**Hand-over after the visit to the university hand workshop**

The group fits children who were born with part of a hand, or lost it, but still have a working wrist. They need a wrist-powered prosthetic left hand in a child's size: bending the wrist closes the fingers and thumb, and relaxing it lets go. They fit about 12 a year, and the first children are waiting.

**The wearer**
- The partial hand is 50 to 55 mm wide and ends up to 50 mm beyond the wrist joint.
- The wrist is 42 mm wide. The forearm is 50 mm wide 80 mm behind the wrist joint.
- The wrist can give up to 2 N m.

**What it must do**
- Go from fully open to thumb and index finger touching within 40 degrees of total wrist movement.
- Carry 0.3 kg, lying in the hand or hung from the fingers.
- Survive a 25 N knock that pushes a straight finger backward, and a 25 N sideways push on the palm.
- Open by itself when the wrist relaxes.

**Size and mass**
- The fingertips should end 130 to 165 mm from the wrist joint, to look right beside the other hand.
- It may cover no more than 110 mm of forearm behind the wrist joint, or it gets in the way at the elbow.
- 175 g at most, complete. Children leave heavy hands in a drawer.

**Daily use**
- Worn for hours at up to 40 °C, with sweat. Nothing sharp may touch the skin.
- The child puts it on and takes it off with the other hand, without tools.
- The fitter must be able to adjust when each finger and the thumb close, one at a time, with a hand tool and the hand still assembled.
- A broken finger must be replaceable at the workshop without scrapping the rest.

**Design reasoning**

## What the wrist can pay for

The only input is 2 N m over at most 40 degrees. Everything else follows from how that is spent.

Closing has to draw something along each digit. A digit with two hinges brings the index pad to the thumb at about 78 degrees in the knuckle and 48 in the middle joint. With a cord about 6 mm from each axis, that takes about 13 mm.

A cord that crosses the back of the wrist is drawn by its height above the wrist axis times the angle. At 15 mm of height, 40 degrees gives 10.5 mm, which is too little. I put the cords about 24 mm up, over a bridge on the back of the palm. A stroke from 10 degrees back to 22.5 degrees of bend then draws 24 × 0.567 rad = 13.6 mm. The price is force: 2 N m gives 2000/24 = 83 N, shared by all the cords.

A third hinge in each finger would take about 5 mm more for 45 degrees, or 18 mm in all, which is more than the wrist draws even in 40 degrees. So the last joint is fixed, as a bend of about 33 degrees in the fingertip.

## Five cords, each with its own screw

One balancing bar could share the pull between fingers. But the cords lie 6.6 mm apart at the gauntlet, and a bar between neighbours can't give more than 6.6 mm of difference, about half a finger's closing. I run five separate cords to five screws instead. This also gives the fitter the separate adjustment asked for. The drawback is that the first digit to meet the object takes the largest share of the pull, which I put at half, or about 40 N.

Each cord is hitched to a 5.4 mm square pin in a block on the gauntlet. An M3 × 30 screw draws the pin back by up to 11 mm. The cord is 0.9 mm braided nylon rated at 356 N, four times the 83 N that could reach it if one digit took everything. A knot may halve that.

The cord crosses the palm in a channel, drops behind the knuckle, runs under the link and is tied in the fingertip. Bars under link and fingertip keep it from bowstringing. Its lever is 5.9 mm at the knuckle and 4.8 mm at a straight middle joint. Five 1 mm elastics run along the backs of the digits. At about 2 N and 5.5 mm each gives 11 N mm, enough to lift a digit of a few grams.

## A shell for the hand, an arch for the arm

The palm is a shell over the back of the partial hand, open below and closed by a strap. A closed sleeve would be harder to enter with one hand. The room is 59 mm wide between its upright sides, with 2 mm of foam over crown and shoulders, so 55 mm remains where the foam begins. The tapes lie in recesses, flush with the wall.

The gauntlet is a 4 mm arch that ends 98 mm behind the wrist. Its ears are 47.2 mm apart inside and flank the 42 mm wrist. They sit inside the palm's lugs, so the lugs' inner faces stay clear of the arm. Behind them the arch widens by 5 degrees a side.

The knuckles are 79 mm ahead of the wrist, the link is 25 mm between hinges and the fingertip ends 43.5 mm beyond its hinge. That makes 147.5 mm of reach. All five digits share one link and one fingertip, so the workshop keeps two spares instead of ten. The thumb sits in a fork on the palm's side, its axis tilted by 12 degrees so that its pad closes into the index finger's path.

## The knock decides the hinges

A 25 N push on a straight fingertip acts 37.5 mm from the middle hinge, while the stop there is only 6.5 mm above it. The pin sees 25 × 37.5/6.5 = 144 N. At the knuckle the stop is about 8.7 mm up: 25 × 62.5/8.7 = 180 N.

Steel pins would carry this easily, but need clips, or a press fit that creeps, in small plastic cheeks. Printed snap pins need neither, provided that the springing part isn't the part that carries. So each pin has an unbroken core through the hinge, with one or two thin prongs beside it.

The finger pin's core is 1.8 mm thick and about 4.7 mm deep in the direction of the load. With supports 3.7 mm either side of the middle, 72 × (3.7 − 1.35) = 169 N mm, or about 26 MPa. The 25 N itself also bends it across its thin side: 12.5 × 2.35 = 29 N mm adds about 12 MPa at the corners. The knuckle pin's core is 3.2 mm thick and sees about 28 MPa, and little more from the 25 N. PLA bears about 45 MPa along its layers when cold.

The knuckle pins enter from both sides, two fingers on each, and end at a slot in the middle of the block through which they can be pushed out. Running bores have 0.5 mm of play on the diameter, and tongues 0.3 mm a side.

## Printing twelve a year

At twelve hands a year, no mould pays back. All the rigid pieces except screws and strap loop are printed from PLA filament. It is stiff, prints accurately and softens only at about 55 to 60 °C.

Layer direction then shapes the pieces:
- Pins lie on a narrow flat, so that prongs and core bend along the layers.
- Links lie on their undersides, with the layers along the finger.
- Fingertips lie on their flat backs, with support under the sloping end.
- The palm stands on its open rim and the gauntlet on its rims as an arch, both with support.
- The tensioner block stands on its rear wall, so that its guideways are upright.

Pads and palm tapes are cut flat, from foam and tape. Screws, strap loop, forearm strap, cords and elastics are bought.

## Putting it together and taking it apart

Each link goes into its fingertip and is pinned. Thumb and fingers are pinned to the palm, the palm strap and its tab are screwed down, and the foam covers their screws. The elastics are tied next. The gauntlet goes between the lugs, two short pins pass outward, and a cap snaps on each. The loaded tensioner slides into its dovetail from behind, and a clip closes the way. Last come the closing cords, the screws' setting and the forearm strap.

The cords pull the block against the dovetail's closed front end, so the clip carries none of their force. To change a finger, the fitter pushes out a pin and reties one cord and one elastic.

## Check against the brief

- **Hand 50 to 55 mm wide, 50 mm long:** met if the hand is widest no more than 7 mm above the rim, where the foam leaves 55 mm. Higher up the room narrows, so the fit is to be tested on a wearer, and the foam thinned if it binds. The full room reaches 55 mm beyond the wrist.
- **Wrist and forearm:** met at both given places, with 47.2 mm at the ears and about 52 mm between the foam 80 mm back. But the foam's front end, 19 mm back, leaves only about 42 mm for some 44 mm of arm. So the arm's widest part must lie below the foam, which ends about 11 mm above the rim, and the foam must be thinned there if it binds.
- **Open to pinch within 40 degrees:** met by geometry at 32.5, once both screws are set. To be tested on a wearer.
- **0.3 kg:** to be tested. Even on one straight finger, 3 N × 62.5/5.9 = 32 N of cord, or 0.8 N m at the wrist before friction, plus 0.4 for the weight's own lever about it: 1.2 of the 2 N m. Bare tips probably hold only half of it upright.
- **25 N backward on a finger:** not shown, as up to about 38 MPa in the middle hinge's pin against PLA's 45 leaves out heat, notches and impact. The strength at 40 °C must be found, and the core thickened if need be; to be tested on prints.
- **25 N sideways on the palm:** if one wrist pin's barb takes it all, its neck sees about 32 MPa, within PLA's 45 when cold, but equally open at 40 °C. To be tested, also in a hard grip.
- **Opens by itself:** to be tested with the cords' real friction.
- **Reach 130 to 165 mm:** met, 147.5.
- **Forearm cover 110 mm:** met, 98.
- **Mass 175 g:** estimated at 150 g; to be weighed.
- **Hours of wear, no sharp edges:** the rims that meet the wearer are rounded to 1 mm. The wrist pins' bare heads and their seats still have square edges, which must be rounded. Sweat can rust the tensioner's blackened screws, so they must become stainless. Comfort is to be tested, as the ears have no foam.
- **On and off with one hand:** hook-and-loop straps, no tools; to be tested with children.
- **Separate adjustment:** met, 11 mm a digit from behind with a screwdriver.
- **Replaceable finger:** met, as its pin pushes out and only its own cord and elastic are retied.

Some weak spots remain. The hand makes no full fist, as that would take about 19 mm of cord. The pinch is light, because thumb and index close in crossing planes on hinges with play. The wrist hinge has no stop of its own, so the wearer's wrist and the cords end its travel. And PLA softens in a hot car, so the hand mustn't be left in one. The workshop must still say whether a warning will do or the plastic must change.

design.py (build123d, millimetres) builds the pieces and their assembly, and ends with product, the parts list, where each made piece names the folder of its shop programs. Its other words: bodies: what moves as one, the first standing still; joins: how the copies of a body hold; joints: a tree, each at 0 in the pose drawn; holds_by: the pair that keeps a setting, or hand, or load; stops: copies that meet at the end of a range; couples: gears, screws, belts and cables; cables: drawn only; order: each copy with the way it comes from, and how far; show: about six seconds of the product at work; stands: false if it is held, hung or bolted down; mounted: what a wall, door or bench holds; in_place: wound, tied or threaded where it sits; carries: the load of its use; yearly: how many are made in a year; spec: the ratings, loads, sizes and flows of such a product; drives: what moves each axis; tools: tool points with their payload. Part 1 of 2:

FILE: design.py
"""Palm and gauntlet share one frame when the wrist is straight: X runs from the wrist axis to the
fingers, Y across (the thumb is at -Y), and Z from the open rim to the back of the hand.
A digit's pieces have their origin on the rear hinge, X along the digit and Z out of its back."""
import functools
import math
from collections import namedtuple

from build123d import *


WRIST = 20
FLEX = {"index": (72, 44), "middle": (60, 57), "ring": (78, 32), "little": (72, 45), "thumb": (57, 49)}
WRIST_OPEN, WRIST_SHUT = -10, 22.5  # all digits at their stops; thumb and index finger meet pad to pad
KNUCKLE_RANGE, THUMB_RANGE, MIDDLE_RANGE = 95, 80, 90

# Hinges of the digits
LOBE_R = 6.5  # tongues, forks and the knuckle block
TONGUE_W, SLOT_W = 5.4, 6
SWING_GAP = 0.4  # round each lobe
PIN_PLAY = 0.5  # on the diameter, in a running bore
# A pin's core runs unbroken through its hinge into both cheeks, and is round but for the narrow flat that it is printed on. The prongs lie beside it,
# rooted where the hinge begins to bear, and are long and thin enough for PLA: under 1.2% of strain in a catch that is printed 0.2 small
Pin = namedtuple("Pin", "d flat sides prong_l prong_t prong_h slit barb bevel", defaults=[0])  # flat: from the axis; sides: those with a prong; barb: beyond its catch
PIN_D = 5
FINGER_PIN = Pin(PIN_D, 2.3, (1, -1), 8.6, 1, 3, 0.6, 0.4)  # cord and knocks act along the digit, on both ends of the core
BASE_PIN, BASE_PIN_HEAD = Pin(PIN_D, 2.3, (1,), 9.4, 1.2, 3, 0.6, 0.45, 0.4), (6.4, 4.9)  # knuckles and thumb: the cord bears from below, so the one prong lies on top
BEVEL_L, BEVEL_LEAD = 2.5, 0.6  # behind the barb, their cores' two upper edges are bevelled and bear on ribs in the far cheek, which have a lead-in
PRONG_EASE = 0.2  # off the radius of their prongs, toward the barb
BARB_L, BARB_LAND, END_PLAY, CATCH_L = 1.2, 0.3, 0.2, 1.7  # play behind a barb; the prong's straight neck, in which the catch lies
BARB_OUT = 0.2  # beyond the shank, so that a barb passes the running bores untouched and springs only at its catch
ON_EDGE = Rot(0, -90, 0)  # the flat faces along the digit, and the first prong its back
FIT = 0.15  # a side, round heads and slides
LEAD_IN = 0.3

# Link and fingertip
LINK = 25  # between its two hinges
FINGER_W, TIP_W = 11.6, 8.6
BACK_Z = 7.5
WING_X = 4  # the fork's wings, behind the middle hinge
STOP_Z, STOP_L = 10.5, 4  # the link's stop, over the knuckle
BEND_X = 24.8  # the fingertip's fixed last joint
PAD_X, PAD_Z, PAD_R = 37.5, -8, 6  # its round end
PAD_SWELL = 12  # degrees by which the round runs on underneath, into a hollow neck
WINDOW_W, WINDOW_FLOOR, WINDOW_BAR = 5.4, 2, 1.8
EDGE_R = 2
WINDOWS = ((10.6, 16.2), (19.2, 21.4))
TIE_BAR_X, TIE_BAR_Z, TIE_BAR_D = 16.5, -4.8, 2.8  # takes the closing cord
ELASTIC_Z, TIP_TUNNEL_Z = (5.5, 4.3), 4  # the elastic's tunnel: under the link's stop, at the link's front, in the fingertip
TUNNEL_D, GROOVE_W, GROOVE_Z = 2, 2.2, -3.2
GROOVE_R, GROOVE_AT = 5, (-0.5, -0.4)  # round the rear tongue: the cord's lever is 6 and the elastic's 5 or more
CORD_BRIDGE, CORD_GUIDE, CORD_FLOOR = (8.5, 20.5), (7.1, 9.8), 1.3  # under link and fingertip: they hold the cord close to the middle hinge
FINGER_HEAD, FINGER_PIN_HEAD = 1.4, (5.4, 5.2)  # the pin's head: thickness and face

# Palm
SHELL = (  # x, half width, height, fullness
    (11.5, 33.5, 32, 2.8), (22, 34.2, 32.4, 2.8), (34, 35.1, 33.2, 2.8), (46, 35.5, 33.8, 2.8),
    (57, 34.7, 31.3, 2.9), (67, 32.9, 24.6, 3.3), (76, 30.3, 16.2, 4.5))
PALM_REAR, BLEND = SHELL[0][0], 1.5
# The hand's room is 59 wide, and 55 where the liner begins: it takes a partial hand of 50 to 55. Each shoulder has a flat, where the wall stays thick for the screws.
ROOM_W, ROOM_H, ROOM_CUT, ROOM_R, SHOULDER = 29.5, 26.5, 14, 13, 45  # half width, height, the flat as a chamfer, its blends, its slope
ROOM_REAR, ROOM_FRONT = 15, 55
MOUTH_W, MOUTH_H, MOUTH_CUT, MOUTH_R = 28, 28.5, 12, 13  # the same at the wrist
ROOM_NOSE = ((63, 27.5, 21.5, 10, 14), (68, 26, 15.5, 7.5, 10))  # x and the same, toward the knuckles
KNUCKLE_X, PITCH, KNUCKLE_W = 79, 15.5, 61.5
SLOT_REAR, BAR_REAR, BAR_Z, BAR_W = 70.8, 75.6, 17.5, 57
KNUCKLE_HEAD, PUSH_SLOT_W, PUSH_SLOT_X, PUSH_SLOT_Z = 2.4, 3.6, (-5.5, 3), 4.3  # a hooked pick reaches round each pin's tip, draws its barb down and pushes it out
SLOT_EDGE = 0.5
RIB_NOSE_X, RIB_NOSE_R = 73.4, 6.5  # the ribs between the channels end round, behind the bar
BAR_EDGE_R = 1.2  # the elastic runs under this edge of the bar
THUMB_X, THUMB_Y, THUMB_Z = 36, -44, 8.5
THUMB_TWIST = 12  # its axis rises toward the fingers, so that its pad closes into the way of the index finger's
FORK_W, FORK_TOP = 17.5, 18.5
THUMB_HOLE, THUMB_HOLE_D, THUMB_HEAD = 9, 5, 2  # the cords' hole behind the thumb's axis; its pin's head
BRIDGE_REAR, BRIDGE_FRONT, BRIDGE_W, BRIDGE_Z = 8, 19.5, 45, 36
CHANNEL_WIDTH, CHANNEL_DEPTH, CHANNEL_PITCH, BRIDGE_HOLE_D = 3.4, 2.2, 8, 3
GUIDE_Z, GUIDE_BLEND = 30.5, 2
THUMB_WAY = ((33.5, -28.5, 25.5), (31, -23.5, 28.4))  # the tunnel through the guide block
THUMB_CHANNEL_D = 4.4  # up the side, from the thumb's hole to that tunnel
CROWN_HOLE_X, CROWN_HOLE_D = 46.5, 2.5

# Wrist: the gauntlet's ears lie inside the palm's lugs
WRIST_R, LUG_T, CUFF_WALL, WRIST_GAP = 7.5, 5.5, 4, 0.4
WRIST_PIN, WRIST_HEAD, WRIST_PIN_HEAD = Pin(6, 2.7, (-1,), 11, 1.6, 4.4, 0.7, 0.45), 1.6, (8, 5.8)  # the cords bear from the front, so the prong lies behind; it is stout, as a push on the palm's side pulls at its barb
CAP_D, CAP_T, CAP_WEB, CAP_RECESS_D, CAP_GAP = 18.5, 5, 3.5, 9, 0.2
SKIN_R = 1  # edges and rims that meet the wearer
LUG_Y = MOUTH_W + LUG_T
EAR_Y = MOUTH_W - WRIST_GAP

# Gauntlet
CUFF_WAIST, CUFF_FRONT, CUFF_TOP_REAR, CUFF_REAR = -10, -16, -86, -98  # the flare starts at the waist
CUFF_H, CUFF_R = 25, 18.5  # inside height at the waist, inside radius of the shoulders
CUFF_RISE, CUFF_FLARE, EAR_RISE = 1, 5, 50  # degrees; ahead of the waist the arch rises steeply, so that the ears stand upright
DECK_W, DECK_Z, DECK_NOSE = 33, 33, -18
WAIST_R, DECK_BLEND = 12, 3  # blends at the waist and at the deck's foot
DOVETAIL_FRONT, DOVETAIL_W, DOVETAIL_H, DOVETAIL_ANGLE = -34, 19, 3, 60  # the tensioner's way, closed at the front
STRAP_SLOT_X, STRAP_SLOT_L, STRAP_SLOT_W, STRAP_SLOT_Z = -51, 55, 3, (9.5, 17.5)

# Tensioner: each screw draws one square pin, and with it one cord, by up to 11
BLOCK_L, BLOCK_W, BLOCK_H, BLOCK_WALL = 33, 35, 8.2, 7  # a pin meets the rear wall before its screw bottoms
DRAW_L, DRAW_W, DRAW_PITCH, DRAW_OUT = 33.5, 5.4, 6.6, 18.5
EYE_X, EYE_L, EYE_W = 4.5, 4, 2.4
DRAW_BORE = 24.5
M3, M3_PILOT, M3_CLEAR, TENSION_SCREW_L = 3, 2.5, 3.4, 30  # M3: the screws form their own threads
CLIP_BAR, CLIP_BAR_W, PRONG_W, PUSHER_W = 3, 25, 2.7, 4.4
CLIP_BARB, CLIP_BARB_L, CLIP_RIB_H = 0.7, 2.2, 1.5  # the barbs' backs slope at 45 degrees and let go at about 12 N; the screwdriver passes over the rib
BLOCK_REAR = DOVETAIL_FRONT - BLOCK_L
CLIP_L = BLOCK_REAR - CUFF_TOP_REAR

CORD_D, ELASTIC_D = 0.9, 1  # braided nylon line; covered elastic

# Straps of tape with hooks and loops on one face, so that it grips when folded back; pads of self-adhesive foam
TAPE_T, PALM_TAPE_W, ARM_TAPE_W = 1.5, 38, 51
TAB_T, LAYER_GAP = TAPE_T / 2, 0.02  # the tab is plain nylon tape: doubled, it is as thick as the strap
PALM_TAPE_X, TAPE_WRAP = 35, 20  # the palm strap's middle; degrees that its ends run on past the flats. Both lie sunk flush in the wall
SCREW_X, SCREW_D, SCREW_PILOT, STRAP_SCREW_L = (26, 44), 2.5, 2.1, 5  # M2.5, two abreast on each flat: a straight driver reaches them through the open side
WAFER_D, WAFER_H = 8, 0.6  # the head ends flush with the tape, under the pad
BOSS_D, BOSS_H, TAPE_HOLE_D = 5, TAPE_T - WAFER_H, 5.2  # the tape hangs on a boss, which stops the head when the tape is squeezed by 40%
PILOT_L = STRAP_SCREW_L + 0.6  # from the boss's face, and blind
SPARE_X, SPARE_Z, SPARE_RISE = 21, (4, 19), 28  # two holes through each side, for a leather or mesh palm; the upper one rises by so many degrees
PALM_DEPTH, PALM_R, RETURN_L = 17, 12, 24  # the strap's arch over the hand; its tail
LOOP_D, LOOP_Z, LOOP_SPAN, LOOP_LEAN = 3, -3.5, 8, 25  # the buckle loop on the thumb's side
ARM_DEPTHS = (19.5, 26.5)  # the forearm under the rim, at both edges of its strap
ARM_LEAN, ARM_RIM_R, ARM_RETURN = 12, 3, 42  # the strap turns in under the rim; degrees that its folded ends lie on its arch
PALM_FOAM_T, PALM_PAD_X = 2, (ROOM_REAR, ROOM_FRONT)  # it lines crown and shoulders; below them the hand lies on the tapes' plain backs
CUFF_FOAM_T, CUFF_PAD_RUN, CUFF_PAD_WRAP = 3, (9, 72), 75

DIGITS = list(FLEX)
FINGER_Y = [(k - 1.5) * PITCH for k in range(4)]
EXIT_Y = dict(zip(("thumb", *DIGITS[:4]), ((k - 2) * CHANNEL_PITCH for k in range(5))))
DRAW_Y = dict(zip(EXIT_Y, ((k - 2) * DRAW_PITCH for k in range(5))))
LOW = (Align.CENTER, Align.CENTER, Align.MIN)
KNUCKLE_SEATS = [Pos(KNUCKLE_X, 0, LOBE_R) * Rot(0, 0, turn) * ON_EDGE * Pos(0, KNUCKLE_W / 2, 0) for turn in (0, 180)]
WRIST_SEATS = [Pos(0, 0, WRIST_R) * Rot(turn, 0, 0) * Pos(0, CUFF_WALL - EAR_Y, 0) for turn in (0, 180)]
KNUCKLE_PIN_L = (KNUCKLE_W - PUSH_SLOT_W) / 2 + END_PLAY + BARB_L
WRIST_GRIP = CUFF_WALL + WRIST_GAP + LUG_T + CAP_GAP  # from a wrist pin's head to its cap
WRIST_PIN_L = WRIST_GRIP + CAP_WEB + END_PLAY + BARB_L
CORD_Z = CORD_FLOOR + CORD_D / 2 - LOBE_R
THUMB_ROOT = Pos(THUMB_X, THUMB_Y, THUMB_Z) * Rot(0, -THUMB_TWIST, 0) * Rot(0, 0, -90)
CROWN = Pos(CUFF_WAIST, 0, CUFF_H) * Rot(0, CUFF_RISE, 0)  # inside the gauntlet's crown, at its waist
HEEL_X = LOBE_R * math.tan(math.radians(KNUCKLE_RANGE / 2))  # the link's corner that meets the palm's rim
BLEND_L = ROOM_R * math.tan(math.radians(SHOULDER / 2))  # what each blend takes off the room's leg, flat and crown
LEG_Z, FLAT_L, CROWN_W = ROOM_H - ROOM_CUT - BLEND_L, math.hypot(ROOM_CUT, ROOM_CUT) - 2 * BLEND_L, 2 * (ROOM_W - ROOM_CUT - BLEND_L)
SEAT_W, SEAT_R = ROOM_W + TAPE_T, ROOM_R + TAPE_T  # the floor of the tapes' recesses
LOOP_BAR = (TAB_T + LOOP_D / 2 - SEAT_W, LOOP_Z)


def polar(radius, degrees, centre=(0, 0)):
    return centre[0] + radius * math.cos(math.radians(degrees)), centre[1] + radius * math.sin(math.radians(degrees))


def tan(degrees):
    return math.tan(math.radians(degrees))


def box(x0, x1, y0, y1, z0, z1):
    return Solid.make_box(abs(x1 - x0), abs(y1 - y0), abs(z1 - z0), Plane((min(x0, x1), min(y0, y1), min(z0, z1))))


def rod(a, b, d):
    way = Vector(b) - Vector(a)
    return Solid.make_cylinder(d / 2, way.length, Plane(a, z_dir=way))


def bore(d, y0, y1):
    """A hole along Y from y0 to y1, with a lead-in at both mouths, and 0.1 past them."""
    r, mouth = d / 2, d / 2 + LEAD_IN + 0.1
    with BuildPart() as hole:
        with BuildSketch():
            Polygon((0, y0 - 0.1), (mouth, y0 - 0.1), (r, y0 + LEAD_IN), (r, y1 - LEAD_IN), (mouth, y1 + 0.1), (0, y1 + 0.1), align=None)
        revolve(axis=Axis.Y)
    return hole.part


def pin_neck(pin):
    """From a pin's axis to a prong's outside, just behind the barb."""
    return pin.d / 2 + BARB_OUT - pin.barb - FIT


def pin_blank(length, head, face, pin, play=0):
    """A pin from its head's face to -Y, before it is slit. With play it is the pin's seat: the head keeps it from turning, and each prong's taper leaves a catch."""
    r, neck, lead = pin.d / 2 + play, pin_neck(pin) + play, 0 if play else LEAD_IN
    shoulder, root = BARB_L - length, pin.prong_l - length
    rib_end = shoulder + BEVEL_L + BEVEL_LEAD
    ramp = rib_end if play and pin.bevel else root  # a seat with ribs stays clear of the prong up to its catch
    with BuildPart() as blank:
        with BuildSketch():
            Polygon(*dict.fromkeys([(0, 0), (0, -length), (r - lead, -length), (r, lead - length), (r, 0)]), align=None)
        revolve(axis=Axis.Y)
        split(bisect_by=Plane.XY.offset(-pin.flat - play))
        for side in pin.sides:
            with BuildSketch():
                Polygon(*((side * x, y) for x, y in ((r + 0.05, ramp), (neck, shoulder + CATCH_L), (neck, -length), (pin.d, -length), (pin.d, ramp))), align=None)
            extrude(amount=pin.d, both=True, mode=Mode.SUBTRACT)
        if pin.bevel:
            gap = pin.prong_h / 2 + 2 * play
            apex = r - pin.prong_t - pin.slit + pin.flat - pin.bevel  # where both bevels, at 45 degrees, would meet
            for up in (1, -1):
                for y, top in ((-length, apex), (shoulder + BEVEL_L, apex), (rib_end, apex + BEVEL_LEAD)):
                    with BuildSketch(Plane.XZ.offset(-y)):
                        Polygon(*((x, up * z) for x, z in ((top - gap, gap), (pin.d, gap), (pin.d, pin.d), (top - pin.d, pin.d))), align=None)
                loft(ruled=True, mode=Mode.SUBTRACT)
        add(box(-face[0] / 2 - play, face[0] / 2 + play, 3 if play else 0, -head, -pin.flat - play, face[1] - pin.flat + play))
    return blank.part


def fork_seat(width, head, face, pin):
    """What a fork of that width loses for its pin: the seat from +Y, and at -Y a recess in which the barbs can be pressed in."""
    half = width / 2
    return [Pos(0, half, 0) * pin_blank(width, head, face, pin, FIT), rod((0, -half - 3, 0), (0, BARB_L + END_PLAY - half, 0), pin.d + 2 * (BARB_OUT + 2 * FIT))]


def snap_pin(length, head, face, pin):
    """A split pin. Beside each barb the core is cut back, so that the prong's tip meets nothing on its way in."""
    inner, crest = pin.d / 2 - pin.prong_t, pin.d / 2 + BARB_OUT
    shoulder, root = BARB_L - length, pin.prong_l - length
    with BuildPart() as snap:
        add(pin_blank(length, head, face, pin))
        for side in pin.sides:
            with BuildSketch():
                with Locations((side * (inner - pin.slit / 2), -length)):
                    SlotOverall(2 * pin.prong_l, pin.slit, rotation=90)
                with Locations((side * inner / 2, -length)):
                    Rectangle(inner, 2 * BARB_L)
            extrude(amount=pin.d, both=True, mode=Mode.SUBTRACT)
            # The prong's feather edges are trimmed, above and below.
            add([box(side * (inner - pin.slit / 2), side * pin.d, root, -length, up * pin.prong_h / 2, up * pin.d) for up in (1, -1)], mode=Mode.SUBTRACT)
            if pin.bevel:  # the prong also tapers all round, so that a link that is pulled onto it bears at its root only
                with BuildPart(mode=Mode.SUBTRACT):
                    with BuildSketch():
                        waist = pin.d / 2 - PRONG_EASE
                        Polygon((pin.d / 2, root), (waist, shoulder + BEVEL_L + BEVEL_LEAD), (waist, -length), (pin.d, -length), (pin.d, root), align=None)
                    revolve(axis=Axis.Y)
                    add(box(side * (inner - pin.slit / 2), side * pin.d, 0, -length, -pin.d, pin.d), mode=Mode.INTERSECT)
            # The barb is round like the bores, with a square back and a lead-in.
            with BuildPart():
                with BuildSketch():
                    Polygon((0, shoulder), (0, -length), (pin_neck(pin) - 0.1, -length), (crest, shoulder - BARB_LAND), (crest, shoulder), align=None)
                revolve(axis=Axis.Y)
                add(box(side * inner, side * pin.d, 0, -length, -pin.prong_h / 2, pin.prong_h / 2), mode=Mode.INTERSECT)
    return snap.part


def make_finger_pin():
    return snap_pin(FINGER_W, FINGER_HEAD, FINGER_PIN_HEAD, FINGER_PIN)


def make_knuckle_pin():
    return snap_pin(KNUCKLE_PIN_L, KNUCKLE_HEAD, BASE_PIN_HEAD, BASE_PIN)


def make_thumb_pin():
    return snap_pin(FORK_W, THUMB_HEAD, BASE_PIN_HEAD, BASE_PIN)


def make_wrist_pin():
    return snap_pin(WRIST_PIN_L, WRIST_HEAD, WRIST_PIN_HEAD, WRIST_PIN)


def make_wrist_cap():
    with BuildPart() as cap:
        Cylinder(CAP_D / 2, CAP_T, align=LOW)
        fillet(cap.edges().sort_by(Axis.Z)[-1], 3.5)
        with Locations(Pos(0, 0, -WRIST_GRIP) * Rot(-90, 0, 0)):
            add(pin_blank(WRIST_PIN_L, WRIST_HEAD, WRIST_PIN_HEAD, WRIST_PIN, FIT), mode=Mode.SUBTRACT)
        with Locations((0, 0, CAP_WEB)):
            Cylinder(CAP_RECESS_D / 2, CAP_T, align=LOW, mode=Mode.SUBTRACT)
        chamfer(cap.faces().sort_by(Axis.Z)[0].edges(), LEAD_IN)
    return cap.part


def cord_bar(ends):
    """The section of a round-edged bar under the closing cord."""
    with BuildSketch() as bar:
        with Locations((sum(ends) / 2, CORD_FLOOR / 2 - LOBE_R)):
            SlotOverall(ends[1] - ends[0], CORD_FLOOR)
    return bar.sketch


def make_link():
    clear = LOBE_R + SWING_GAP
    ridge = (LINK - WING_X, math.sqrt(clear ** 2 - WING_X ** 2))
    with BuildPart() as link:
        # The waist: its rear corner stops the knuckle, its front corner and two ridges stop the middle joint.
        with BuildSketch(Plane.XZ):
            with BuildLine():
                Polyline(polar(clear, 0), (HEEL_X, -LOBE_R), (LINK - LOBE_R * tan(MIDDLE_RANGE / 2), -LOBE_R), polar(clear, 195, (LINK, 0)))
                RadiusArc(polar(clear, 195, (LINK, 0)), ridge, clear)
                Line(ridge, (ridge[0], BACK_Z))
                ThreePointArc((ridge[0], BACK_Z), (12, BACK_Z - 0.6), (5, BACK_Z - 0.4))
                Line((5, BACK_Z - 0.4), polar(clear, 43))
                RadiusArc(polar(clear, 43), polar(clear, 0), clear)
            make_face()
        extrude(amount=FINGER_W, both=True)
        with BuildSketch(Plane.YZ):
            with BuildLine():
                flank = ThreePointArc((4.5, BACK_Z + 0.2), (FINGER_W / 2, 0), (4.9, -LOBE_R - 0.2))
                Polyline(flank @ 1, (0, -LOBE_R - 0.2), (0, BACK_Z + 0.2), flank @ 0)
            make_face()
            mirror(about=Plane.YZ)
        extrude(amount=LINK, mode=Mode.INTERSECT)
        fillet([e for e in link.edges() if e.center().Z > LOBE_R and abs(e.center().Y) > 4 and e.length > 10], 1.2)
        add(box(ridge[0] - 2, LINK, -TONGUE_W / 2, TONGUE_W / 2, LOBE_R, STOP_Z), mode=Mode.SUBTRACT)
        # Both tongues, and the stop that meets the palm's bar
        with BuildPart() as tongues:
            with BuildSketch(Plane.XZ) as outline:
                with Locations((LINK / 2, 0)):
                    SlotCenterToCenter(LINK, 2 * LOBE_R)
                with BuildLine():
                    ramp = RadiusArc((STOP_L, STOP_Z), (12, LOBE_R), -12)
                    Polyline(ramp @ 1, (12, 0), (0, 0), (0, STOP_Z), ramp @ 0)
                make_face()
                fillet(outline.vertices().group_by(Axis.Y)[-1].sort_by(Axis.X)[-1], 2)
            extrude(amount=TONGUE_W / 2, both=True)
            chamfer(tongues.faces().filter_by(Axis.Y).edges(), LEAD_IN)
        with Locations((0, 0, 0), (LINK, 0, 0)):
            add(bore(PIN_D + PIN_PLAY, -TONGUE_W / 2, TONGUE_W / 2), mode=Mode.SUBTRACT)
        # The elastic's tunnel above the bores; a groove round the rear tongue, which runs on below them as the cord's tunnel
        add(rod((-1, 0, ELASTIC_Z[0]), (LINK + LOBE_R, 0, ELASTIC_Z[1]), TUNNEL_D), mode=Mode.SUBTRACT)
        with BuildSketch(Plane.XZ):
            Polygon((0, 0), (0, clear), (-12, clear), (-12, -12), (LINK + 12, -12), (LINK + 12, GROOVE_Z - 1), (LINK / 2, GROOVE_Z), (2, GROOVE_Z), align=None)
            with Locations(GROOVE_AT):
                Circle(GROOVE_R, mode=Mode.SUBTRACT)
            add(cord_bar(CORD_BRIDGE), mode=Mode.SUBTRACT)
        extrude(amount=GROOVE_W / 2, both=True, mode=Mode.SUBTRACT)
    return link.part


def make_fingertip():
    clear, pad = LOBE_R + SWING_GAP, (PAD_X, PAD_Z)
    taper = (FINGER_W - TIP_W) / 2 / (PAD_X + PAD_R)

    def tangent_from(x, z, side):
        return math.degrees(math.atan2(z - PAD_Z, x - PAD_X) - side * math.acos(PAD_R / math.dist((x, z), pad)))

    upper, lower = polar(PAD_R, tangent_from(BEND_X, BACK_Z, 1), pad), polar(PAD_R, tangent_from(BEND_X, -LOBE_R, -1) - PAD_SWELL, pad)
    with BuildPart() as tip:
        with BuildSketch(Plane.XZ):
            with BuildLine():
                Polyline(upper, (BEND_X, BACK_Z), (-10, BACK_Z), (-10, -LOBE_R), (BEND_X, -LOBE_R))
                end = ThreePointArc(upper, polar(PAD_R, -35, pad), lower)
                TangentArc(lower, (BEND_X, -LOBE_R), tangent=end % 1)
            make_face()
        extrude(amount=FINGER_W, both=True)
        with BuildSketch():
            Polygon(*((x, side * (FINGER_W / 2 - taper * x)) for x, side in ((-12, 1), (-12, -1), (50, -1), (50, 1))), align=None)
        extrude(amount=20, both=True, mode=Mode.INTERSECT)
        flanks = tip.faces().sort_by(Axis.Y)
        fillet([e for f in (flanks[0], flanks[-1]) for e in f.edges() if e.center().X > -9], EDGE_R)
        # The fork: round cheeks, with a wing on each that meets the link's ridge
        with BuildSketch(Plane.XZ):
            Polygon((-12, 9), (-12, -9), (0, -9), (0, 0), (-WING_X, 0), (-WING_X, 9), align=None)
            Circle(LOBE_R, mode=Mode.SUBTRACT)
        extrude(amount=FINGER_W, both=True, mode=Mode.SUBTRACT)
        with BuildSketch(Plane.XZ):
            Polygon((-9, 9), (-9, -9), (clear, -9), (clear, 0), polar(clear, 45), (polar(clear, 45)[0], 9), align=None)
            Circle(clear)
        extrude(amount=SLOT_W / 2, both=True, mode=Mode.SUBTRACT)
        with Locations(ON_EDGE):
            add(fork_seat(FINGER_W, FINGER_HEAD, FINGER_PIN_HEAD, FINGER_PIN), mode=Mode.SUBTRACT)
        # The elastic passes a notch and a tunnel, and is tied round the bar between two windows.
        with BuildSketch(Plane.XY.offset(BACK_Z)):
            with Locations((LOBE_R - 1, 0)):
                SlotOverall(5.6, GROOVE_W + 0.4)
        extrude(amount=-BACK_Z - LOBE_R, mode=Mode.SUBTRACT)
        add(rod((0, 0, TIP_TUNNEL_Z), (WINDOWS[0][0] + 1, 0, TIP_TUNNEL_Z), TUNNEL_D + 0.4), mode=Mode.SUBTRACT)
        for x0, x1 in WINDOWS:
            add(box(x0, x1, -WINDOW_W / 2, WINDOW_W / 2, WINDOW_FLOOR, BACK_Z), mode=Mode.SUBTRACT)
        add(box(WINDOWS[0][1], WINDOWS[1][0], -WINDOW_W / 2, WINDOW_W / 2, WINDOW_FLOOR, BACK_Z - WINDOW_BAR), mode=Mode.SUBTRACT)
        # In the hollow underneath, the closing cord passes over a guide and is tied round a bar.
        with BuildSketch(Plane.XY.offset(-LOBE_R)):
            with Locations((TIE_BAR_X - 5, 0)):
                RectangleRounded(21, WINDOW_W, 1.5)
        extrude(amount=LOBE_R - 0.5, mode=Mode.SUBTRACT)
        with BuildSketch(Plane.XZ):
            with Locations((TIE_BAR_X, TIE_BAR_Z)):
                RectangleRounded(TIE_BAR_D, TIE_BAR_D, 0.5)
            add(cord_bar(CORD_GUIDE))
        extrude(amount=SLOT_W / 2, both=True)
    return tip.part


def arch(x, half, height, r):
    """A section across X: upright legs, round shoulders and a flat crown. It reaches 1 past the rim."""
    with BuildSketch(Plane.YZ.offset(x)) as section:
        with Locations((0, -1)):
            Rectangle(2 * half, height + 1, align=(Align.CENTER, Align.MIN))
        fillet(section.vertices().group_by(Axis.Y)[-1], r)
    return section.sketch


def room_section(x, half, height, cut, r):
    """A section of the hand's room: upright legs, a blended flat at each shoulder, and a flat crown. It reaches 1 past the rim."""
    with BuildSketch(Plane.YZ.offset(x)) as section:
        with Locations((0, -1)):
            Rectangle(2 * half, height + 1, align=(Align.CENTER, Align.MIN))
        chamfer(section.vertices().group_by(Axis.Y)[-1], cut)
        fillet([v for v in section.vertices() if v.Y > 0], r)
    return section.sketch


@functools.cache
def palm_shell():
    """The outside of the back of the hand, as a solid."""
    sections = []
    for x, half, height, n in SHELL:
        turns = [math.radians(a) for a in (0, 4, 15, 30, 45, 60, 76)]
        side = [(half * math.cos(t) ** (2 / n), height * math.sin(t) ** (2 / n)) for t in turns]
        points = [Vector(x, y, z) for y, z in (*side, (0, height), *((-y, z) for y, z in reversed(side)))]
        back = Edge.make_spline(points, [Vector(0, 0, height / 5), Vector(0, 0, -height / 5)], parameters=list(range(len(points))), scale=False)
        sections.append(Wire([back, Edge.make_line(points[-1], points[0])]))
    return Solid.make_loft(sections)


@functools.cache
def shell_z(x, y):
    return max(point.Z for point, _ in palm_shell().find_intersection_points(Axis((x, y, 0), (0, 0, 1))))


def channel(digit):
    """Points on the floor of a finger's channel, from its hole behind the knuckle to the bridge."""
    y0, y1 = FINGER_Y[DIGITS.index(digit)], EXIT_Y[digit]
    x0, x1 = SLOT_REAR + 2, BRIDGE_FRONT
    plan = [(x0 + (x1 - x0) * k / 6, y0 + (y1 - y0) * k / 6) for k in range(7)]
    return [Vector(x, y, shell_z(x, y) - CHANNEL_DEPTH) for x, y in plan]


def bridge_hole(digit):
    """Both ends of a digit's hole through the bridge."""
    y = EXIT_Y[digit]
    z = shell_z(BRIDGE_FRONT, y) - CHANNEL_DEPTH + BRIDGE_HOLE_D / 2 + 0.1
    return Vector(BRIDGE_FRONT, y, z), Vector(BRIDGE_REAR, y, z)


def groove(floor, width):
    """All that lies over a line of floor points which is straight in plan, with rounded corners at the floor."""
    way = floor[-1] - floor[0]
    across = Vector(-way.Y, way.X, 0).normalized()
    sections = []
    for point in floor:
        with BuildSketch(Plane(point, x_dir=across, z_dir=across.cross(Vector(0, 0, 1)))) as section:
            RectangleRounded(width, 9, 1.2, align=(Align.CENTER, Align.MIN))
        sections.append(section.sketch.wire())
    return Solid.make_loft(sections)


def screw_seats(side):
    """The feet of the two screw bosses on one side's flat, with Z toward the wearer's hand."""
    return [Pos(x, side * (ROOM_W - ROOM_CUT / 2), ROOM_H - ROOM_CUT / 2) * Rot(side * (90 + SHOULDER), 0, 0) * Pos(0, 0, -TAPE_T) for x in SCREW_X]


def thumb_fork():
    """Two lobes on a gusset, under the block that stops the thumb; the gusset's corner ends its travel."""
    stop, half = polar(math.hypot(HEEL_X, LOBE_R), KNUCKLE_RANGE / 2 - 90 - THUMB_RANGE), FORK_W / 2
    with BuildPart() as lobes:
        with BuildSketch(Plane.XZ):
            Polygon((0, 0), (0, 16), (-16, 16), (-16, -13), (-12, -13), stop, polar(LOBE_R - 0.3, -THUMB_RANGE - 15), align=None)
        extrude(amount=FORK_W, both=True)
        with BuildSketch():
            with BuildLine():
                flare = TangentArc((-3, half), (-17, half + 3.5), tangent=(-1, 0))
                Polyline(flare @ 1, (-17, -half), (8, -half), (8, half), flare @ 0)
            make_face()
        extrude(amount=20, both=True, mode=Mode.INTERSECT)
        with BuildPart() as barrel:
            Cylinder(LOBE_R, FORK_W, rotation=(90, 0, 0))
            fillet(barrel.edges().filter_by(GeomType.CIRCLE), 1)
    with BuildPart() as fork:
        add(THUMB_ROOT * lobes.part)
        add(box(THUMB_X - half - 1.5, THUMB_X + 2 * FORK_W, -60, -20, 0, FORK_TOP), mode=Mode.INTERSECT)
        fillet([e for e in fork.faces().filter_by(Axis.Z).sort_by(Axis.Z)[-1].edges() if abs(e.center().X - THUMB_X) > 5], 1.5)
    return fork.part


def palm_bridge():
    """The bar over the wrist that gathers the cords. Its underside clears the hand's room."""
    with BuildPart() as bridge:
        with BuildSketch(Plane.YZ.offset(BRIDGE_REAR)) as section:
            with BuildLine():
                ThreePointArc((-BRIDGE_W / 2, BRIDGE_Z - 4), (0, BRIDGE_Z), (BRIDGE_W / 2, BRIDGE_Z - 4))
                Polyline((BRIDGE_W / 2, BRIDGE_Z - 4), (BRIDGE_W / 2 + 2, LEG_Z), (-BRIDGE_W / 2 - 2, LEG_Z), (-BRIDGE_W / 2, BRIDGE_Z - 4))
            make_face()
            fillet(section.vertices().group_by(Axis.Y)[-1], 3)
            add(Plane.YZ.to_local_coords(room_section(0, MOUTH_W, MOUTH_H, MOUTH_CUT, MOUTH_R)), mode=Mode.SUBTRACT)
            fillet(section.vertices().group_by(Axis.Y)[0], SKIN_R + 0.5)
        extrude(amount=BRIDGE_FRONT - BRIDGE_REAR)
        fillet(bridge.faces().filter_by(Axis.X).edges(), 0.7)
    return bridge.part


def make_palm():
    clear = LOBE_R + SWING_GAP
    with BuildPart() as palm:
        add(palm_shell())
        add(thumb_fork())
        fillet([e for e in palm.edges(Select.NEW) if e.center().Z > 0.2], BLEND)
        # Knuckle block, and the bar over it that stops the fingers
        with BuildPart() as block:
            with BuildSketch(Plane.XZ):
                with Locations((KNUCKLE_X - 6, LOBE_R)):
                    SlotCenterToCenter(12, 2 * LOBE_R)
            extrude(amount=KNUCKLE_W / 2, both=True)
            fillet(block.faces().filter_by(Axis.Y).edges(), 1)
        with BuildPart() as bar:
            with BuildSketch(Plane.YZ.offset(KNUCKLE_X)):
                with Locations((0, BAR_Z)):
                    RectangleRounded(BAR_W, 11, 4.5, align=(Align.CENTER, Align.MAX))
            extrude(amount=-12)
            fillet(bar.faces().sort_by(Axis.X)[-1].edges(), 0.8)
        fillet([e for e in palm.edges(Select.NEW) if e.center().Z > 2 * LOBE_R + 0.1], 2 * BLEND)
        # Guide block that turns the thumb's cord rearward, and the bridge
        with BuildPart() as guide:
            with BuildSketch(Plane.XY.offset(GUIDE_Z)) as plan:
                Polygon((19, -14), (24, -26.5), (37.5, -26.5), (41, -14), align=None)
                fillet(plan.vertices(), 2.5)
            extrude(amount=-9, taper=-14)
            fillet(guide.faces().sort_by(Axis.Z)[-1].edges(), 1.2)
        fillet(palm.edges(Select.NEW), GUIDE_BLEND)
        add(palm_bridge())
        fillet([e for e in palm.edges(Select.NEW) if e.center().X > PALM_REAR + 0.1 and e.center().Z > 24], BLEND)
        # Channels for cords and elastics
        low, high = (Vector(p) for p in THUMB_WAY)
        sink = Vector(0, 0, BRIDGE_HOLE_D / 2 + 0.1)
        floors = [[*floor, floor[-1] + (floor[-1] - floor[-2]) * 0.1] for floor in map(channel, DIGITS[:4])]
        for floor in (*floors, [high - sink, bridge_hole("thumb")[0].project_to_plane(Plane.YZ.offset(BRIDGE_FRONT - 1.5)) - sink]):
            add(groove(floor, CHANNEL_WIDTH).split(Plane.YZ.offset(BRIDGE_FRONT)), mode=Mode.SUBTRACT)
        add(rod(high - sink / 4, high + 3 * sink, CHANNEL_WIDTH), mode=Mode.SUBTRACT)
        add(rod(low + (low - high) * 0.5, high + (high - low) * 0.2, BRIDGE_HOLE_D - 0.2), mode=Mode.SUBTRACT)
        add(rod((THUMB_ROOT * Pos(-THUMB_HOLE - 0.5, 0, 7)).position, low + Vector(0, -0.4, 0.4), THUMB_CHANNEL_D), mode=Mode.SUBTRACT)
        for digit in DIGITS:
            front, rear = bridge_hole(digit)  # the rear mouth, where the cord bends at each stroke, is flared
            add(rod(front + Vector(0.5, 0, 0), rear, BRIDGE_HOLE_D), mode=Mode.SUBTRACT)
            add(Solid.make_cone(BRIDGE_HOLE_D / 2 + 0.5, BRIDGE_HOLE_D / 2 - 0.1, 1.2, Plane(rear, z_dir=(1, 0, 0))), mode=Mode.SUBTRACT)
        # Wrist lugs
        with BuildSketch(Plane.XZ.offset(MOUTH_W), Plane.XZ.offset(-LUG_Y)) as lug:
            with BuildLine():
                Polyline(polar(WRIST_R, 100, (0, WRIST_R)), (PALM_REAR + 3, 2 * WRIST_R + 2.5), (PALM_REAR + 9, 0), (0, 0))
                ThreePointArc((0, 0), (-WRIST_R, WRIST_R), polar(WRIST_R, 100, (0, WRIST_R)))
            make_face()
            fillet(lug.vertices().sort_by(Axis.Y)[-1], 6)
        extrude(amount=LUG_T)
        # Room for the wearer's hand, with a recess for the tape in each side. The edge that meets the hand is rounded from lug to lug.
        rows = [(PALM_REAR, MOUTH_W, MOUTH_H, MOUTH_CUT, MOUTH_R), *((x, ROOM_W, ROOM_H, ROOM_CUT, ROOM_R) for x in (ROOM_REAR, ROOM_FRONT)), *ROOM_NOSE]
        loft([room_section(*row) for row in rows], ruled=True, mode=Mode.SUBTRACT)
        rim = palm.faces().filter_by(Axis.Z).sort_by(Axis.Z)[0]
        fillet([e for e in rim.edges() if abs(e.center().Y) < ROOM_W + 0.1 and e.center().X < SLOT_REAR], SKIN_R)
        for side in (1, -1):
            extrude(tape_section(side, [*down_the_wall(side, 2 * TAPE_T), LEG_Z + 1], 2 * TAPE_T), amount=PALM_TAPE_W / 2 + FIT, both=True, mode=Mode.SUBTRACT)
        with Locations(*screw_seats(1), *screw_seats(-1)):
            Cylinder(BOSS_D / 2, BOSS_H, align=LOW)
            add(rod((0, 0, BOSS_H), (0, 0, BOSS_H - PILOT_L), SCREW_PILOT), mode=Mode.SUBTRACT)
        with Locations((0, 0, WRIST_R)):
            add([bore(WRIST_PIN.d + PIN_PLAY, MOUTH_W, LUG_Y), bore(WRIST_PIN.d + PIN_PLAY, -LUG_Y, -MOUTH_W)], mode=Mode.SUBTRACT)
        # Slots for the tongues, each with its hole behind the bar
        with Locations(*((0, y, 0) for y in FINGER_Y)):
            add(box(SLOT_REAR, KNUCKLE_X + 9, -SLOT_W / 2, SLOT_W / 2, -1, LOBE_R + clear), mode=Mode.SUBTRACT)
        with BuildSketch(Plane.XY.offset(LOBE_R)):  # round the front, each slot's edges are broken
            with Locations(*((KNUCKLE_X + LOBE_R - SLOT_EDGE, y) for y in FINGER_Y)):
                Trapezoid(SLOT_W + 4 * SLOT_EDGE, 2 * SLOT_EDGE, 45, rotation=90, align=(Align.CENTER, Align.MAX))
        mouths = revolve(axis=Axis((KNUCKLE_X, 0, LOBE_R), (0, 1, 0)), mode=Mode.PRIVATE)
        add(mouths.split(Plane.YZ.offset(KNUCKLE_X + 0.1)), mode=Mode.SUBTRACT)
        with BuildSketch(Plane.XY.offset(LOBE_R)):
            with Locations(*(((SLOT_REAR + BAR_REAR) / 2, y) for y in FINGER_Y)):
                RectangleRounded(BAR_REAR - SLOT_REAR - 0.2, SLOT_W - 0.2, 1.2)
        extrude(amount=25, mode=Mode.SUBTRACT)
        with BuildSketch(Plane.XZ):  # the bar's lower rear edge holds the elastic down, in line with the link
            with Locations((BAR_REAR - 0.1 + BAR_EDGE_R, LOBE_R + clear + BAR_EDGE_R)):
                Rectangle(2 * BAR_EDGE_R, 2 * BAR_EDGE_R, align=Align.MAX)
                Circle(BAR_EDGE_R, mode=Mode.SUBTRACT)
        lip = extrude(amount=SLOT_W / 4, both=True, mode=Mode.PRIVATE)
        with Locations(*((0, y, 0) for y in FINGER_Y)):
            add(lip, mode=Mode.SUBTRACT)
        with BuildPart(mode=Mode.PRIVATE) as trough:  # behind the bar, it joins each pair of holes
            with BuildSketch(Plane.XZ):
                with Locations((BAR_REAR - 2.2, BAR_Z + 3)):
                    RectangleRounded(3.8, 11, 1)
            extrude(amount=PITCH / 2, both=True)
            with Locations((RIB_NOSE_X - RIB_NOSE_R, 0, 0)):
                Cylinder(RIB_NOSE_R, BRIDGE_Z, align=LOW, mode=Mode.SUBTRACT)
        with Locations((0, PITCH, 0), (0, -PITCH, 0)):
            add(trough.part, mode=Mode.SUBTRACT)
        # Seats of the two knuckle pins, and the slot underneath through which they are pushed out
        with Locations(*KNUCKLE_SEATS):
            add(pin_blank(KNUCKLE_PIN_L, KNUCKLE_HEAD, BASE_PIN_HEAD, BASE_PIN, FIT), mode=Mode.SUBTRACT)
        add(box(*(KNUCKLE_X + x for x in PUSH_SLOT_X), -PUSH_SLOT_W / 2, PUSH_SLOT_W / 2, 0, LOBE_R + PUSH_SLOT_Z), mode=Mode.SUBTRACT)
        with Locations(THUMB_ROOT):
            add([box(-THUMB_HOLE, 9, -SLOT_W / 2, SLOT_W / 2, -14, clear), rod((-THUMB_HOLE, 0, -2), (-THUMB_HOLE, 0, 14), THUMB_HOLE_D)], mode=Mode.SUBTRACT)
        with Locations(THUMB_ROOT * ON_EDGE):
            add(fork_seat(FORK_W, THUMB_HEAD, BASE_PIN_HEAD, BASE_PIN), mode=Mode.SUBTRACT)
        # The tie-off hole in the crown, and the spare holes in the sides
        add(rod((CROWN_HOLE_X, 0, ROOM_H - 1), (CROWN_HOLE_X, 0, 40), CROWN_HOLE_D), mode=Mode.SUBTRACT)
        for side in (1, -1):
            for z, rise in zip(SPARE_Z, (0, SPARE_RISE)):
                with Locations(Pos(SPARE_X, side * SEAT_W, z) * Rot(side * (rise - 90), 0, 0)):
                    Cylinder(M3_PILOT / 2, 12, mode=Mode.SUBTRACT)
    return palm.part


def cuff_arch(x, wall=0):
    rise = abs(x - CUFF_WAIST) * tan(CUFF_RISE if x < CUFF_WAIST else EAR_RISE)
    return arch(x, cuff_half(x) + wall, CUFF_H + rise + wall, CUFF_R + wall)


def cuff_half(x):
    """Half the gauntlet's inside width."""
    return EAR_Y - CUFF_WALL + max(CUFF_WAIST - x, 0) * tan(CUFF_FLARE)


def dovetail(x, play=FIT, wider=0):
    """The dovetail's section at x, with its mouth at z = 0. Play comes off the flanks and floor of what slides, and its toes are blunt."""
    neck, depth = DOVETAIL_W / 2 - play + wider, DOVETAIL_H - play
    flank = depth - 4 * play
    half = [(neck, 0), *dict.fromkeys((neck + flank / tan(DOVETAIL_ANGLE), -z) for z in (flank, depth))]
    with BuildSketch(Plane.YZ.offset(x)) as section:
        Polygon(*reversed(half), *((-y, z) for y, z in half), align=None)
    return section.sketch


def cuff_body(wall=0):
    """All that lies within the gauntlet's outside or inside, with the crease at its waist blended."""
    with BuildPart() as body:
        loft([cuff_arch(x, wall) for x in (WRIST_R + 1, CUFF_WAIST, CUFF_REAR - 3)], ruled=True)
        fillet([e for e in body.edges() if abs(e.center().X - CUFF_WAIST) < 0.1 and e.center().Z > 0], WAIST_R - wall)
    return body.part


def make_gauntlet():
    room = cuff_body()
    with BuildPart() as cuff:
        add(cuff_body(CUFF_WALL))
        # The deck that carries the tensioner
        with BuildPart():
            for z, half, nose in ((DECK_Z - 9, DECK_W / 2 + 2.5, DECK_NOSE + 8), (DECK_Z, DECK_W / 2, DECK_NOSE - 9)):
                with BuildSketch(Plane.XY.offset(z)):
                    with BuildLine():
                        Polyline((-42, half), (CUFF_REAR, half), (CUFF_REAR, -half), (-42, -half))
                        Spline((-42, -half), (nose, 0), (-42, half), tangents=((1, 0), (-1, 0)))
                    make_face()
            loft()
        fillet([e for e in cuff.edges(Select.NEW) if e.center().X > CUFF_TOP_REAR], DECK_BLEND)
        fillet([e for e in cuff.edges() if abs(e.center().Z - DECK_Z) < 0.01 and e.center().X > CUFF_TOP_REAR], 1.5)
        add(room, mode=Mode.SUBTRACT)
        # Seen from the side: the ears, the scoop for the wrist, and the raked rear edge
        with BuildSketch(Plane.XZ) as side:
            with BuildLine():
                Polyline((CUFF_FRONT, 26), (CUFF_FRONT, DECK_Z + 1), (CUFF_TOP_REAR, DECK_Z + 1), (CUFF_TOP_REAR, DECK_Z - 4), (CUFF_REAR - 2, 0), (0, 0))
                ThreePointArc((0, 0), (WRIST_R, WRIST_R), (0, 2 * WRIST_R))
                Line((0, 2 * WRIST_R), (CUFF_FRONT + 11, 2 * WRIST_R))
                RadiusArc((CUFF_FRONT + 11, 2 * WRIST_R), (CUFF_FRONT, 26), 11)
            make_face()
            fillet(side.vertices().sort_by(Axis.X)[0], 3)
        outline = extrude(amount=40, both=True, mode=Mode.PRIVATE)
        add(outline, mode=Mode.INTERSECT)
        # All round, the edge that meets the arm is rounded.
        fillet([e for e in cuff.edges() if all(body.shell().distance_to(e @ 0.5) < 0.01 for body in (room, outline))], SKIN_R)
        # The dovetail with its lips broken, and a wider length of it in which the clip's barbs spring out
        for x, length, wider in ((CUFF_REAR, DOVETAIL_FRONT - CUFF_REAR, 0), (BLOCK_REAR - CLIP_BARB_L - CLIP_BARB - END_PLAY, CLIP_BARB_L + CLIP_BARB + 1, CLIP_BARB + 0.3)):
            extrude(Pos(0, 0, DECK_Z) * dovetail(x, 0, wider), amount=length, mode=Mode.SUBTRACT)
            mouth = DOVETAIL_W / 2 + wider + LEAD_IN
            add(box(x, x + length, -mouth, mouth, DECK_Z - 1, DECK_Z), mode=Mode.SUBTRACT)
        with BuildSketch(Plane.XZ):
            with Locations(*((STRAP_SLOT_X, z) for z in STRAP_SLOT_Z)):
                SlotOverall(STRAP_SLOT_L, STRAP_SLOT_W)
        extrude(amount=40, both=True, mode=Mode.SUBTRACT)
        fillet(cuff.edges(Select.NEW), SKIN_R / 2)
        with Locations(*WRIST_SEATS):
            add(pin_blank(WRIST_PIN_L, WRIST_HEAD, WRIST_PIN_HEAD, WRIST_PIN, FIT), mode=Mode.SUBTRACT)
    return cuff.part


def make_tensioner_block():
    """Origin: the middle of its front edge on the deck."""
    with BuildPart() as block:
        with BuildSketch(Plane.YZ):
            RectangleRounded(BLOCK_W, BLOCK_H, 1.2, align=(Align.CENTER, Align.MIN))
        extrude(amount=-BLOCK_L)
        extrude(dovetail(-BLOCK_L), amount=BLOCK_L)
        with Locations(*((0, y, BLOCK_H / 2) for y in DRAW_Y.values())):
            half = DRAW_W / 2 + FIT
            add([box(0, BLOCK_WALL - BLOCK_L, -half, half, -half, half), rod((-BLOCK_L, 0, 0), (0, 0, 0), M3_CLEAR)], mode=Mode.SUBTRACT)
    return block.part


def make_tensioner_pin():
    """Origin: the middle of its front end."""
    with BuildPart() as pin:
        Box(DRAW_L, DRAW_W, DRAW_W, align=(Align.MAX, Align.CENTER, Align.CENTER))
        chamfer(pin.edges(), LEAD_IN)
        with BuildSketch():
            with Locations((-EYE_X, 0)):
                RectangleRounded(EYE_L, EYE_W, 0.6)
        extrude(amount=DRAW_W, both=True, mode=Mode.SUBTRACT)
        add(rod((-DRAW_L, 0, 0), (DRAW_BORE - DRAW_L, 0, 0), M3_PILOT), mode=Mode.SUBTRACT)
    return pin.part


def make_retention_clip():
    """Origin: on the deck, where it meets the tensioner block. The outer prongs spring in to pass the dovetail."""
    floor, inner, barb = FIT - DOVETAIL_H, DOVETAIL_W / 2 + 0.7 - PRONG_W, CLIP_BARB + FIT
    with BuildPart() as clip:
        loft([dovetail(-CLIP_L - 1), dovetail(-CLIP_BARB_L - barb), dovetail(-CLIP_BARB_L, wider=barb), dovetail(-0.1, wider=-0.2)], ruled=True)
        with BuildSketch(Plane.XY.offset(floor)):
            with Locations((-CLIP_L - CLIP_BAR / 2 - 0.1, 0)):
                RectangleRounded(CLIP_BAR, CLIP_BAR_W, 0.8)
        extrude(amount=-floor)
        with BuildSketch(Plane.XY.offset(floor)):
            with Locations(*((0, side * (inner + PUSHER_W / 2) / 2) for side in (1, -1))):
                RectangleRounded(2 * CLIP_L, inner - PUSHER_W / 2, 1)
        extrude(amount=-floor, mode=Mode.SUBTRACT)
        with BuildSketch():  # a rib for the fingernail
            with Locations((4 - CLIP_L, 0)):
                SlotOverall(12, 3.4)
        extrude(amount=CLIP_RIB_H)
        fillet(clip.faces().sort_by(Axis.Z)[-1].edges(), 1)
    return clip.part


def ribbon(start, heading, moves, t=TAPE_T):
    """The edge of a tape, walked along its middle: a number runs straight, (degrees to the left, inside radius) bends."""
    here, left, right = start, [], []
    for move in moves:
        if isinstance(move, tuple):
            turn, r = move[0], math.copysign(move[1] + t / 2, move[0])
            centre = polar(r, heading + 90, here)
            for edges, side in ((left, 1), (right, -1)):
                edges.append(Edge.make_three_point_arc(*(polar(r - side * t / 2, heading - 90 + turn * f, centre) for f in (0, 0.5, 1))))
            heading += turn
            here = polar(r, heading - 90, centre)
        else:
            there = polar(move, heading, here)
            for edges, side in ((left, 1), (right, -1)):
                edges.append(Edge.make_line(*(polar(side * t / 2, heading + 90, p) for p in (here, there))))
            here = there
    return Face(Wire([*left, Edge.make_line(left[-1] @ 1, right[-1] @ 1), *right, Edge.make_line(right[0] @ 0, left[0] @ 0)]))

def make_forearm_strap():
    """Each end goes up inside the rim, out at the lower slot, and down again onto the strap's own hooks."""
    sections, half_t, low = [], TAPE_T / 2, STRAP_SLOT_Z[0] - 0.4
    bend, layer, through = 0.4 + half_t, TAPE_T + LAYER_GAP, CUFF_WALL + 0.6 + TAPE_T
    sin, cos = math.sin(math.radians(ARM_LEAN)), math.cos(math.radians(ARM_LEAN))
    for x, depth in zip((STRAP_SLOT_X + ARM_TAPE_W / 2, STRAP_SLOT_X - ARM_TAPE_W / 2), ARM_DEPTHS):
        outside = cuff_half(x) + CUFF_WALL + 0.3 + half_t
        inside = outside - through
        r = inside - ARM_RIM_R
        slant = (depth - r * (1 - sin) - ARM_RIM_R * sin) / cos
        crown = inside - r * cos - slant * sin - ARM_RIM_R * (1 - cos)
        # The end runs from the rim's outer edge to the arch, tangent to both.
        across, down, step = outside - ARM_RIM_R - crown, depth - r, r + layer - ARM_RIM_R
        turn = math.degrees(math.acos(step / math.hypot(across, down)) - math.atan2(down, across))
        moves = [crown, (90 - ARM_LEAN, r - half_t), slant, (ARM_LEAN, ARM_RIM_R - half_t), low - bend, (-90, 0.4), through - 2 * bend, (-90, 0.4),
                 low - bend, (-turn, ARM_RIM_R - half_t), math.sqrt(across ** 2 + down ** 2 - step ** 2), (-ARM_RETURN, r + layer - half_t)]
        sections.append(Plane.YZ.offset(x) * ribbon((0, -depth), 0, moves))
    with BuildPart() as strap:
        loft(sections)
        mirror(about=Plane.XZ)
    return strap.part


def down_the_wall(side, t):
    """The moves of a tape t thick on the floor of its recess, from its upper end to the top of the leg."""
    return [(-side * TAPE_WRAP, SEAT_R - t), FLAT_L, (-side * SHOULDER, SEAT_R - t)]


def tape_section(side, moves, t):
    rise = SHOULDER + TAPE_WRAP
    y, z = polar(SEAT_R - t / 2, rise, (CROWN_W / 2, ROOM_H - ROOM_R))
    return Plane.YZ.offset(PALM_TAPE_X) * ribbon((side * y, z), side * rise - 90, moves, t)


def tab_moves():
    """The short strap: down the thumb-side wall, round the loop's bar, and back up on itself, so that both screws shut its eye."""
    r, mid = LOOP_D / 2, (LOOP_D + TAB_T) / 2
    slant = (LOOP_D - LAYER_GAP - 2 * mid * (1 - math.sqrt(0.5))) * math.sqrt(2)
    rise = TAB_T + (2 * mid + slant) * math.sqrt(0.5)
    eye = [LEG_Z - LOOP_Z, (180, r), TAB_T, (45, r), slant, (-45, r), LEG_Z - LOOP_Z - rise]
    return [*down_the_wall(-1, TAB_T), *eye, *reversed(down_the_wall(1, 2 * TAB_T + LAYER_GAP))]


def strap_moves():
    """The long strap: down the other wall, over the hand, through the loop, and back onto its own hooks."""
    half_t, fold, turn = TAPE_T / 2, (LOOP_D + TAPE_T) / 2, 90 - LOOP_LEAN
    sin, cos = math.sin(math.radians(turn)), math.cos(math.radians(turn))
    wall, level = SEAT_W - half_t, 1.5 * TAPE_T - PALM_DEPTH
    bar = polar(LOOP_SPAN, LOOP_LEAN - 90, LOOP_BAR)
    enter, leave = polar(fold, LOOP_LEAN, bar), polar(-fold, LOOP_LEAN, bar)
    r_in, r_out = 5, 6
    up = (enter[1] - level - r_in * (1 - cos)) / sin
    down = (leave[1] - level + TAPE_T + LAYER_GAP - r_out * (1 - cos)) / sin
    across = wall - PALM_R - (enter[0] + up * cos + r_in * sin)
    return [*down_the_wall(1, TAPE_T), LEG_Z - level - PALM_R, (-90, PALM_R - half_t), across, (-turn, r_in - half_t), up,
            (180, LOOP_D / 2), down, (turn, r_out - half_t), RETURN_L]


def palm_tape(side, moves, t):
    with BuildPart() as tape:
        extrude(tape_section(side, moves, t), amount=PALM_TAPE_W / 2, both=True)
        with Locations(*screw_seats(side)):
            Cylinder(TAPE_HOLE_D / 2, 4 * TAPE_T, mode=Mode.SUBTRACT)
    return tape.part


def make_palm_strap():
    return palm_tape(1, strap_moves(), TAPE_T)


def make_palm_tab():
    return palm_tape(-1, tab_moves(), TAB_T)


def make_strap_loop():
    with BuildPart() as loop:
        with BuildSketch():
            RectangleRounded(PALM_TAPE_W + 2 * LOOP_D + 2, LOOP_SPAN + LOOP_D, LOOP_D + 0.4)
            RectangleRounded(PALM_TAPE_W + 2, LOOP_SPAN - LOOP_D, 0.4, mode=Mode.SUBTRACT)
        extrude(amount=LOOP_D / 2, both=True)
        fillet(loop.faces().filter_by(Axis.Z).edges(), LOOP_D / 2 - 0.01)
    return loop.part


def pad_moves():
    """The palm's liner: up over the strap's end and its screws, across the crown, and down over the tab."""
    blend = (SHOULDER, ROOM_R - PALM_FOAM_T)
    return [blend, FLAT_L, blend, CROWN_W, blend, FLAT_L, blend]


def make_palm_pad():
    with BuildPart() as foam:
        edge = ribbon((ROOM_W - PALM_FOAM_T / 2, LEG_Z), 90, pad_moves(), PALM_FOAM_T)
        extrude(Plane.YZ.offset(PALM_PAD_X[0]) * edge, amount=PALM_PAD_X[1] - PALM_PAD_X[0], dir=(1, 0, 0))
    return foam.part


def make_gauntlet_pad():
    """Foam under the flat crown at z = 0, rolled down into both shoulders."""
    a, b = (Vector(*corner) for corner in CUFF_CROWN)
    with BuildPart() as foam:
        with BuildSketch():
            Polygon(a, b, (b.X, 0), (a.X, 0), align=None)
        extrude(amount=CUFF_FOAM_T, dir=(0, 0, -1))
        edge = Face(Wire.make_polygon([a, b, b - Vector(0, 0, CUFF_FOAM_T), a - Vector(0, 0, CUFF_FOAM_T)]))
        revolve(edge, Axis(a - Vector(0, 0, CUFF_R), b - a), CUFF_PAD_WRAP)
        mirror(about=Plane.XZ)
    return foam.part


def make_tensioner_screw():
    with BuildPart() as screw:
        with BuildSketch(Plane.XZ):
            with BuildLine():
                Polyline((2.8, 1.1), (2.8, 0), (M3 / 2, 0), (M3 / 2, 0.35 - TENSION_SCREW_L), (1.15, -TENSION_SCREW_L), (0, -TENSION_SCREW_L), (0, 2.4), (1.5, 2.4))
                RadiusArc((1.5, 2.4), (2.8, 1.1), 1.6)
            make_face()
        revolve(axis=Axis.Z)
        with BuildSketch(Plane.XY.offset(2.4)):
            Rectangle(3, 0.7)
            Rectangle(0.7, 3)
        extrude(amount=-1.5, mode=Mode.SUBTRACT)
    return screw.part


def make_strap_screw():
    r = SCREW_D / 2
    with BuildPart() as screw:
        with BuildSketch(Plane.XZ) as section:
            Polygon((0, WAFER_H), (0, -STRAP_SCREW_L), (r - 0.3, -STRAP_SCREW_L), (r, 0.3 - STRAP_SCREW_L), (r, 0), (WAFER_D / 2, 0), (WAFER_D / 2, WAFER_H), align=None)
            fillet(section.vertices().group_by(Axis.X)[-1].sort_by(Axis.Y)[-1], 0.4)
        revolve(axis=Axis.Z)
        with BuildSketch(Plane.XY.offset(WAFER_H)):
            RegularPolygon(0.85, 6)  # hexalobular socket T6
        extrude(amount=-1, mode=Mode.SUBTRACT)
    return screw.part


CUFF_CROWN = [(-run, cuff_half(CUFF_WAIST - run) - CUFF_R) for run in CUFF_PAD_RUN]
PALM = Location(Plane((0, 0, BRIDGE_Z), x_dir=(0, -1, 0), z_dir=(0, 0, -1)))
WRIST_AXIS = PALM * Pos(0, 0, WRIST_R)
GAUNTLET = WRIST_AXIS * Rot(0, -WRIST, 0) * Pos(0, 0, -WRIST_R)
ROOTS = dict(zip(DIGITS, (*(PALM * Pos(KNUCKLE_X, y, LOBE_R) for y in FINGER_Y), PALM * THUMB_ROOT)))
LINKS = {d: ROOTS[d] * Rot(0, FLEX[d][0], 0) for d in DIGITS}
TIPS = {d: LINKS[d] * Pos(LINK, 0, 0) * Rot(0, FLEX[d][1], 0) for d in DIGITS}
BLOCK = GAUNTLET * Pos(DOVETAIL_FRONT, 0, DECK_Z)

if __name__ == "__main__":
    link, fingertip, finger_pin, knuckle_pin = make_link(), make_fingertip(), make_finger_pin(), make_knuckle_pin()
    wrist_pin, wrist_cap, tensioner_pin = make_wrist_pin(), make_wrist_cap(), make_tensioner_pin()
    tensioner_screw, strap_screw = make_tensioner_screw(), make_strap_screw()
    assembly = Compound(children=[
        GAUNTLET * make_gauntlet(),  # Gauntlet-1
        PALM * make_palm(),  # Palm-1
        *[LINKS[d] * link for d in DIGITS],  # Link
        *[TIPS[d] * fingertip for d in DIGITS],  # Fingertip
        *[TIPS[d] * ON_EDGE * Pos(0, FINGER_W / 2, 0) * finger_pin for d in DIGITS],  # Finger pin
        *[PALM * seat * knuckle_pin for seat in KNUCKLE_SEATS],  # Knuckle pin
        ROOTS["thumb"] * ON_EDGE * Pos(0, FORK_W / 2, 0) * make_thumb_pin(),  # Thumb pin-1
        *[GAUNTLET * seat * wrist_pin for seat in WRIST_SEATS],  # Wrist pin
        *[GAUNTLET * seat * Pos(0, -WRIST_GRIP, 0) * Rot(90, 0, 0) * wrist_cap for seat in WRIST_SEATS],  # Wrist cap
        BLOCK * make_tensioner_block(),  # Tensioner block-1
        *[BLOCK * Pos(DRAW_OUT, DRAW_Y[d], BLOCK_H / 2) * tensioner_pin for d in DIGITS],  # Tensioner pin
        BLOCK * Pos(-BLOCK_L, 0, 0) * make_retention_clip(),  # Retention clip-1
        *[BLOCK * Pos(-BLOCK_L, DRAW_Y[d], BLOCK_H / 2) * Rot(0, -90, 0) * tensioner_screw for d in DIGITS],  # Tensioner screw
        GAUNTLET * make_forearm_strap(),  # Forearm strap-1
        GAUNTLET * CROWN * make_gauntlet_pad(),  # Gauntlet pad-1
        PALM * make_palm_pad(),  # Palm pad-1
        PALM * make_palm_strap(),  # Palm strap-1
        PALM * make_palm_tab(),  # Palm tab-1
        PALM * Pos(PALM_TAPE_X, *polar(LOOP_SPAN / 2, LOOP_LEAN - 90, LOOP_BAR)) * Rot(LOOP_LEAN - 90, 0, 0) * make_strap_loop(),  # Strap loop-1
        *[PALM * seat * Pos(0, 0, BOSS_H) * strap_screw for seat in screw_seats(1)],  # Strap screw
        *[PALM * seat * Pos(0, 0, BOSS_H) * strap_screw for seat in screw_seats(-1)],  # Tab screw
    ])


def world(place, *point):
    return [round(v, 3) for v in (place * Pos(*point)).position]


def way(place, *direction):
    return [round(v, 5) for v in (place * Pos(*direction)).position - place.position]


def hinge(name, on, moves, place, low, high, now):
    return {"name": name, "type": "hinge", "on": on, "moves": moves, "at": world(place, 0, 0, 0), "axis": way(place, 0, 1, 0), "range": [low - now, high - now]}


def station(body, place, point, heading):
    return [body, world(place, *point), way(place, *Vector(heading).normalized())]
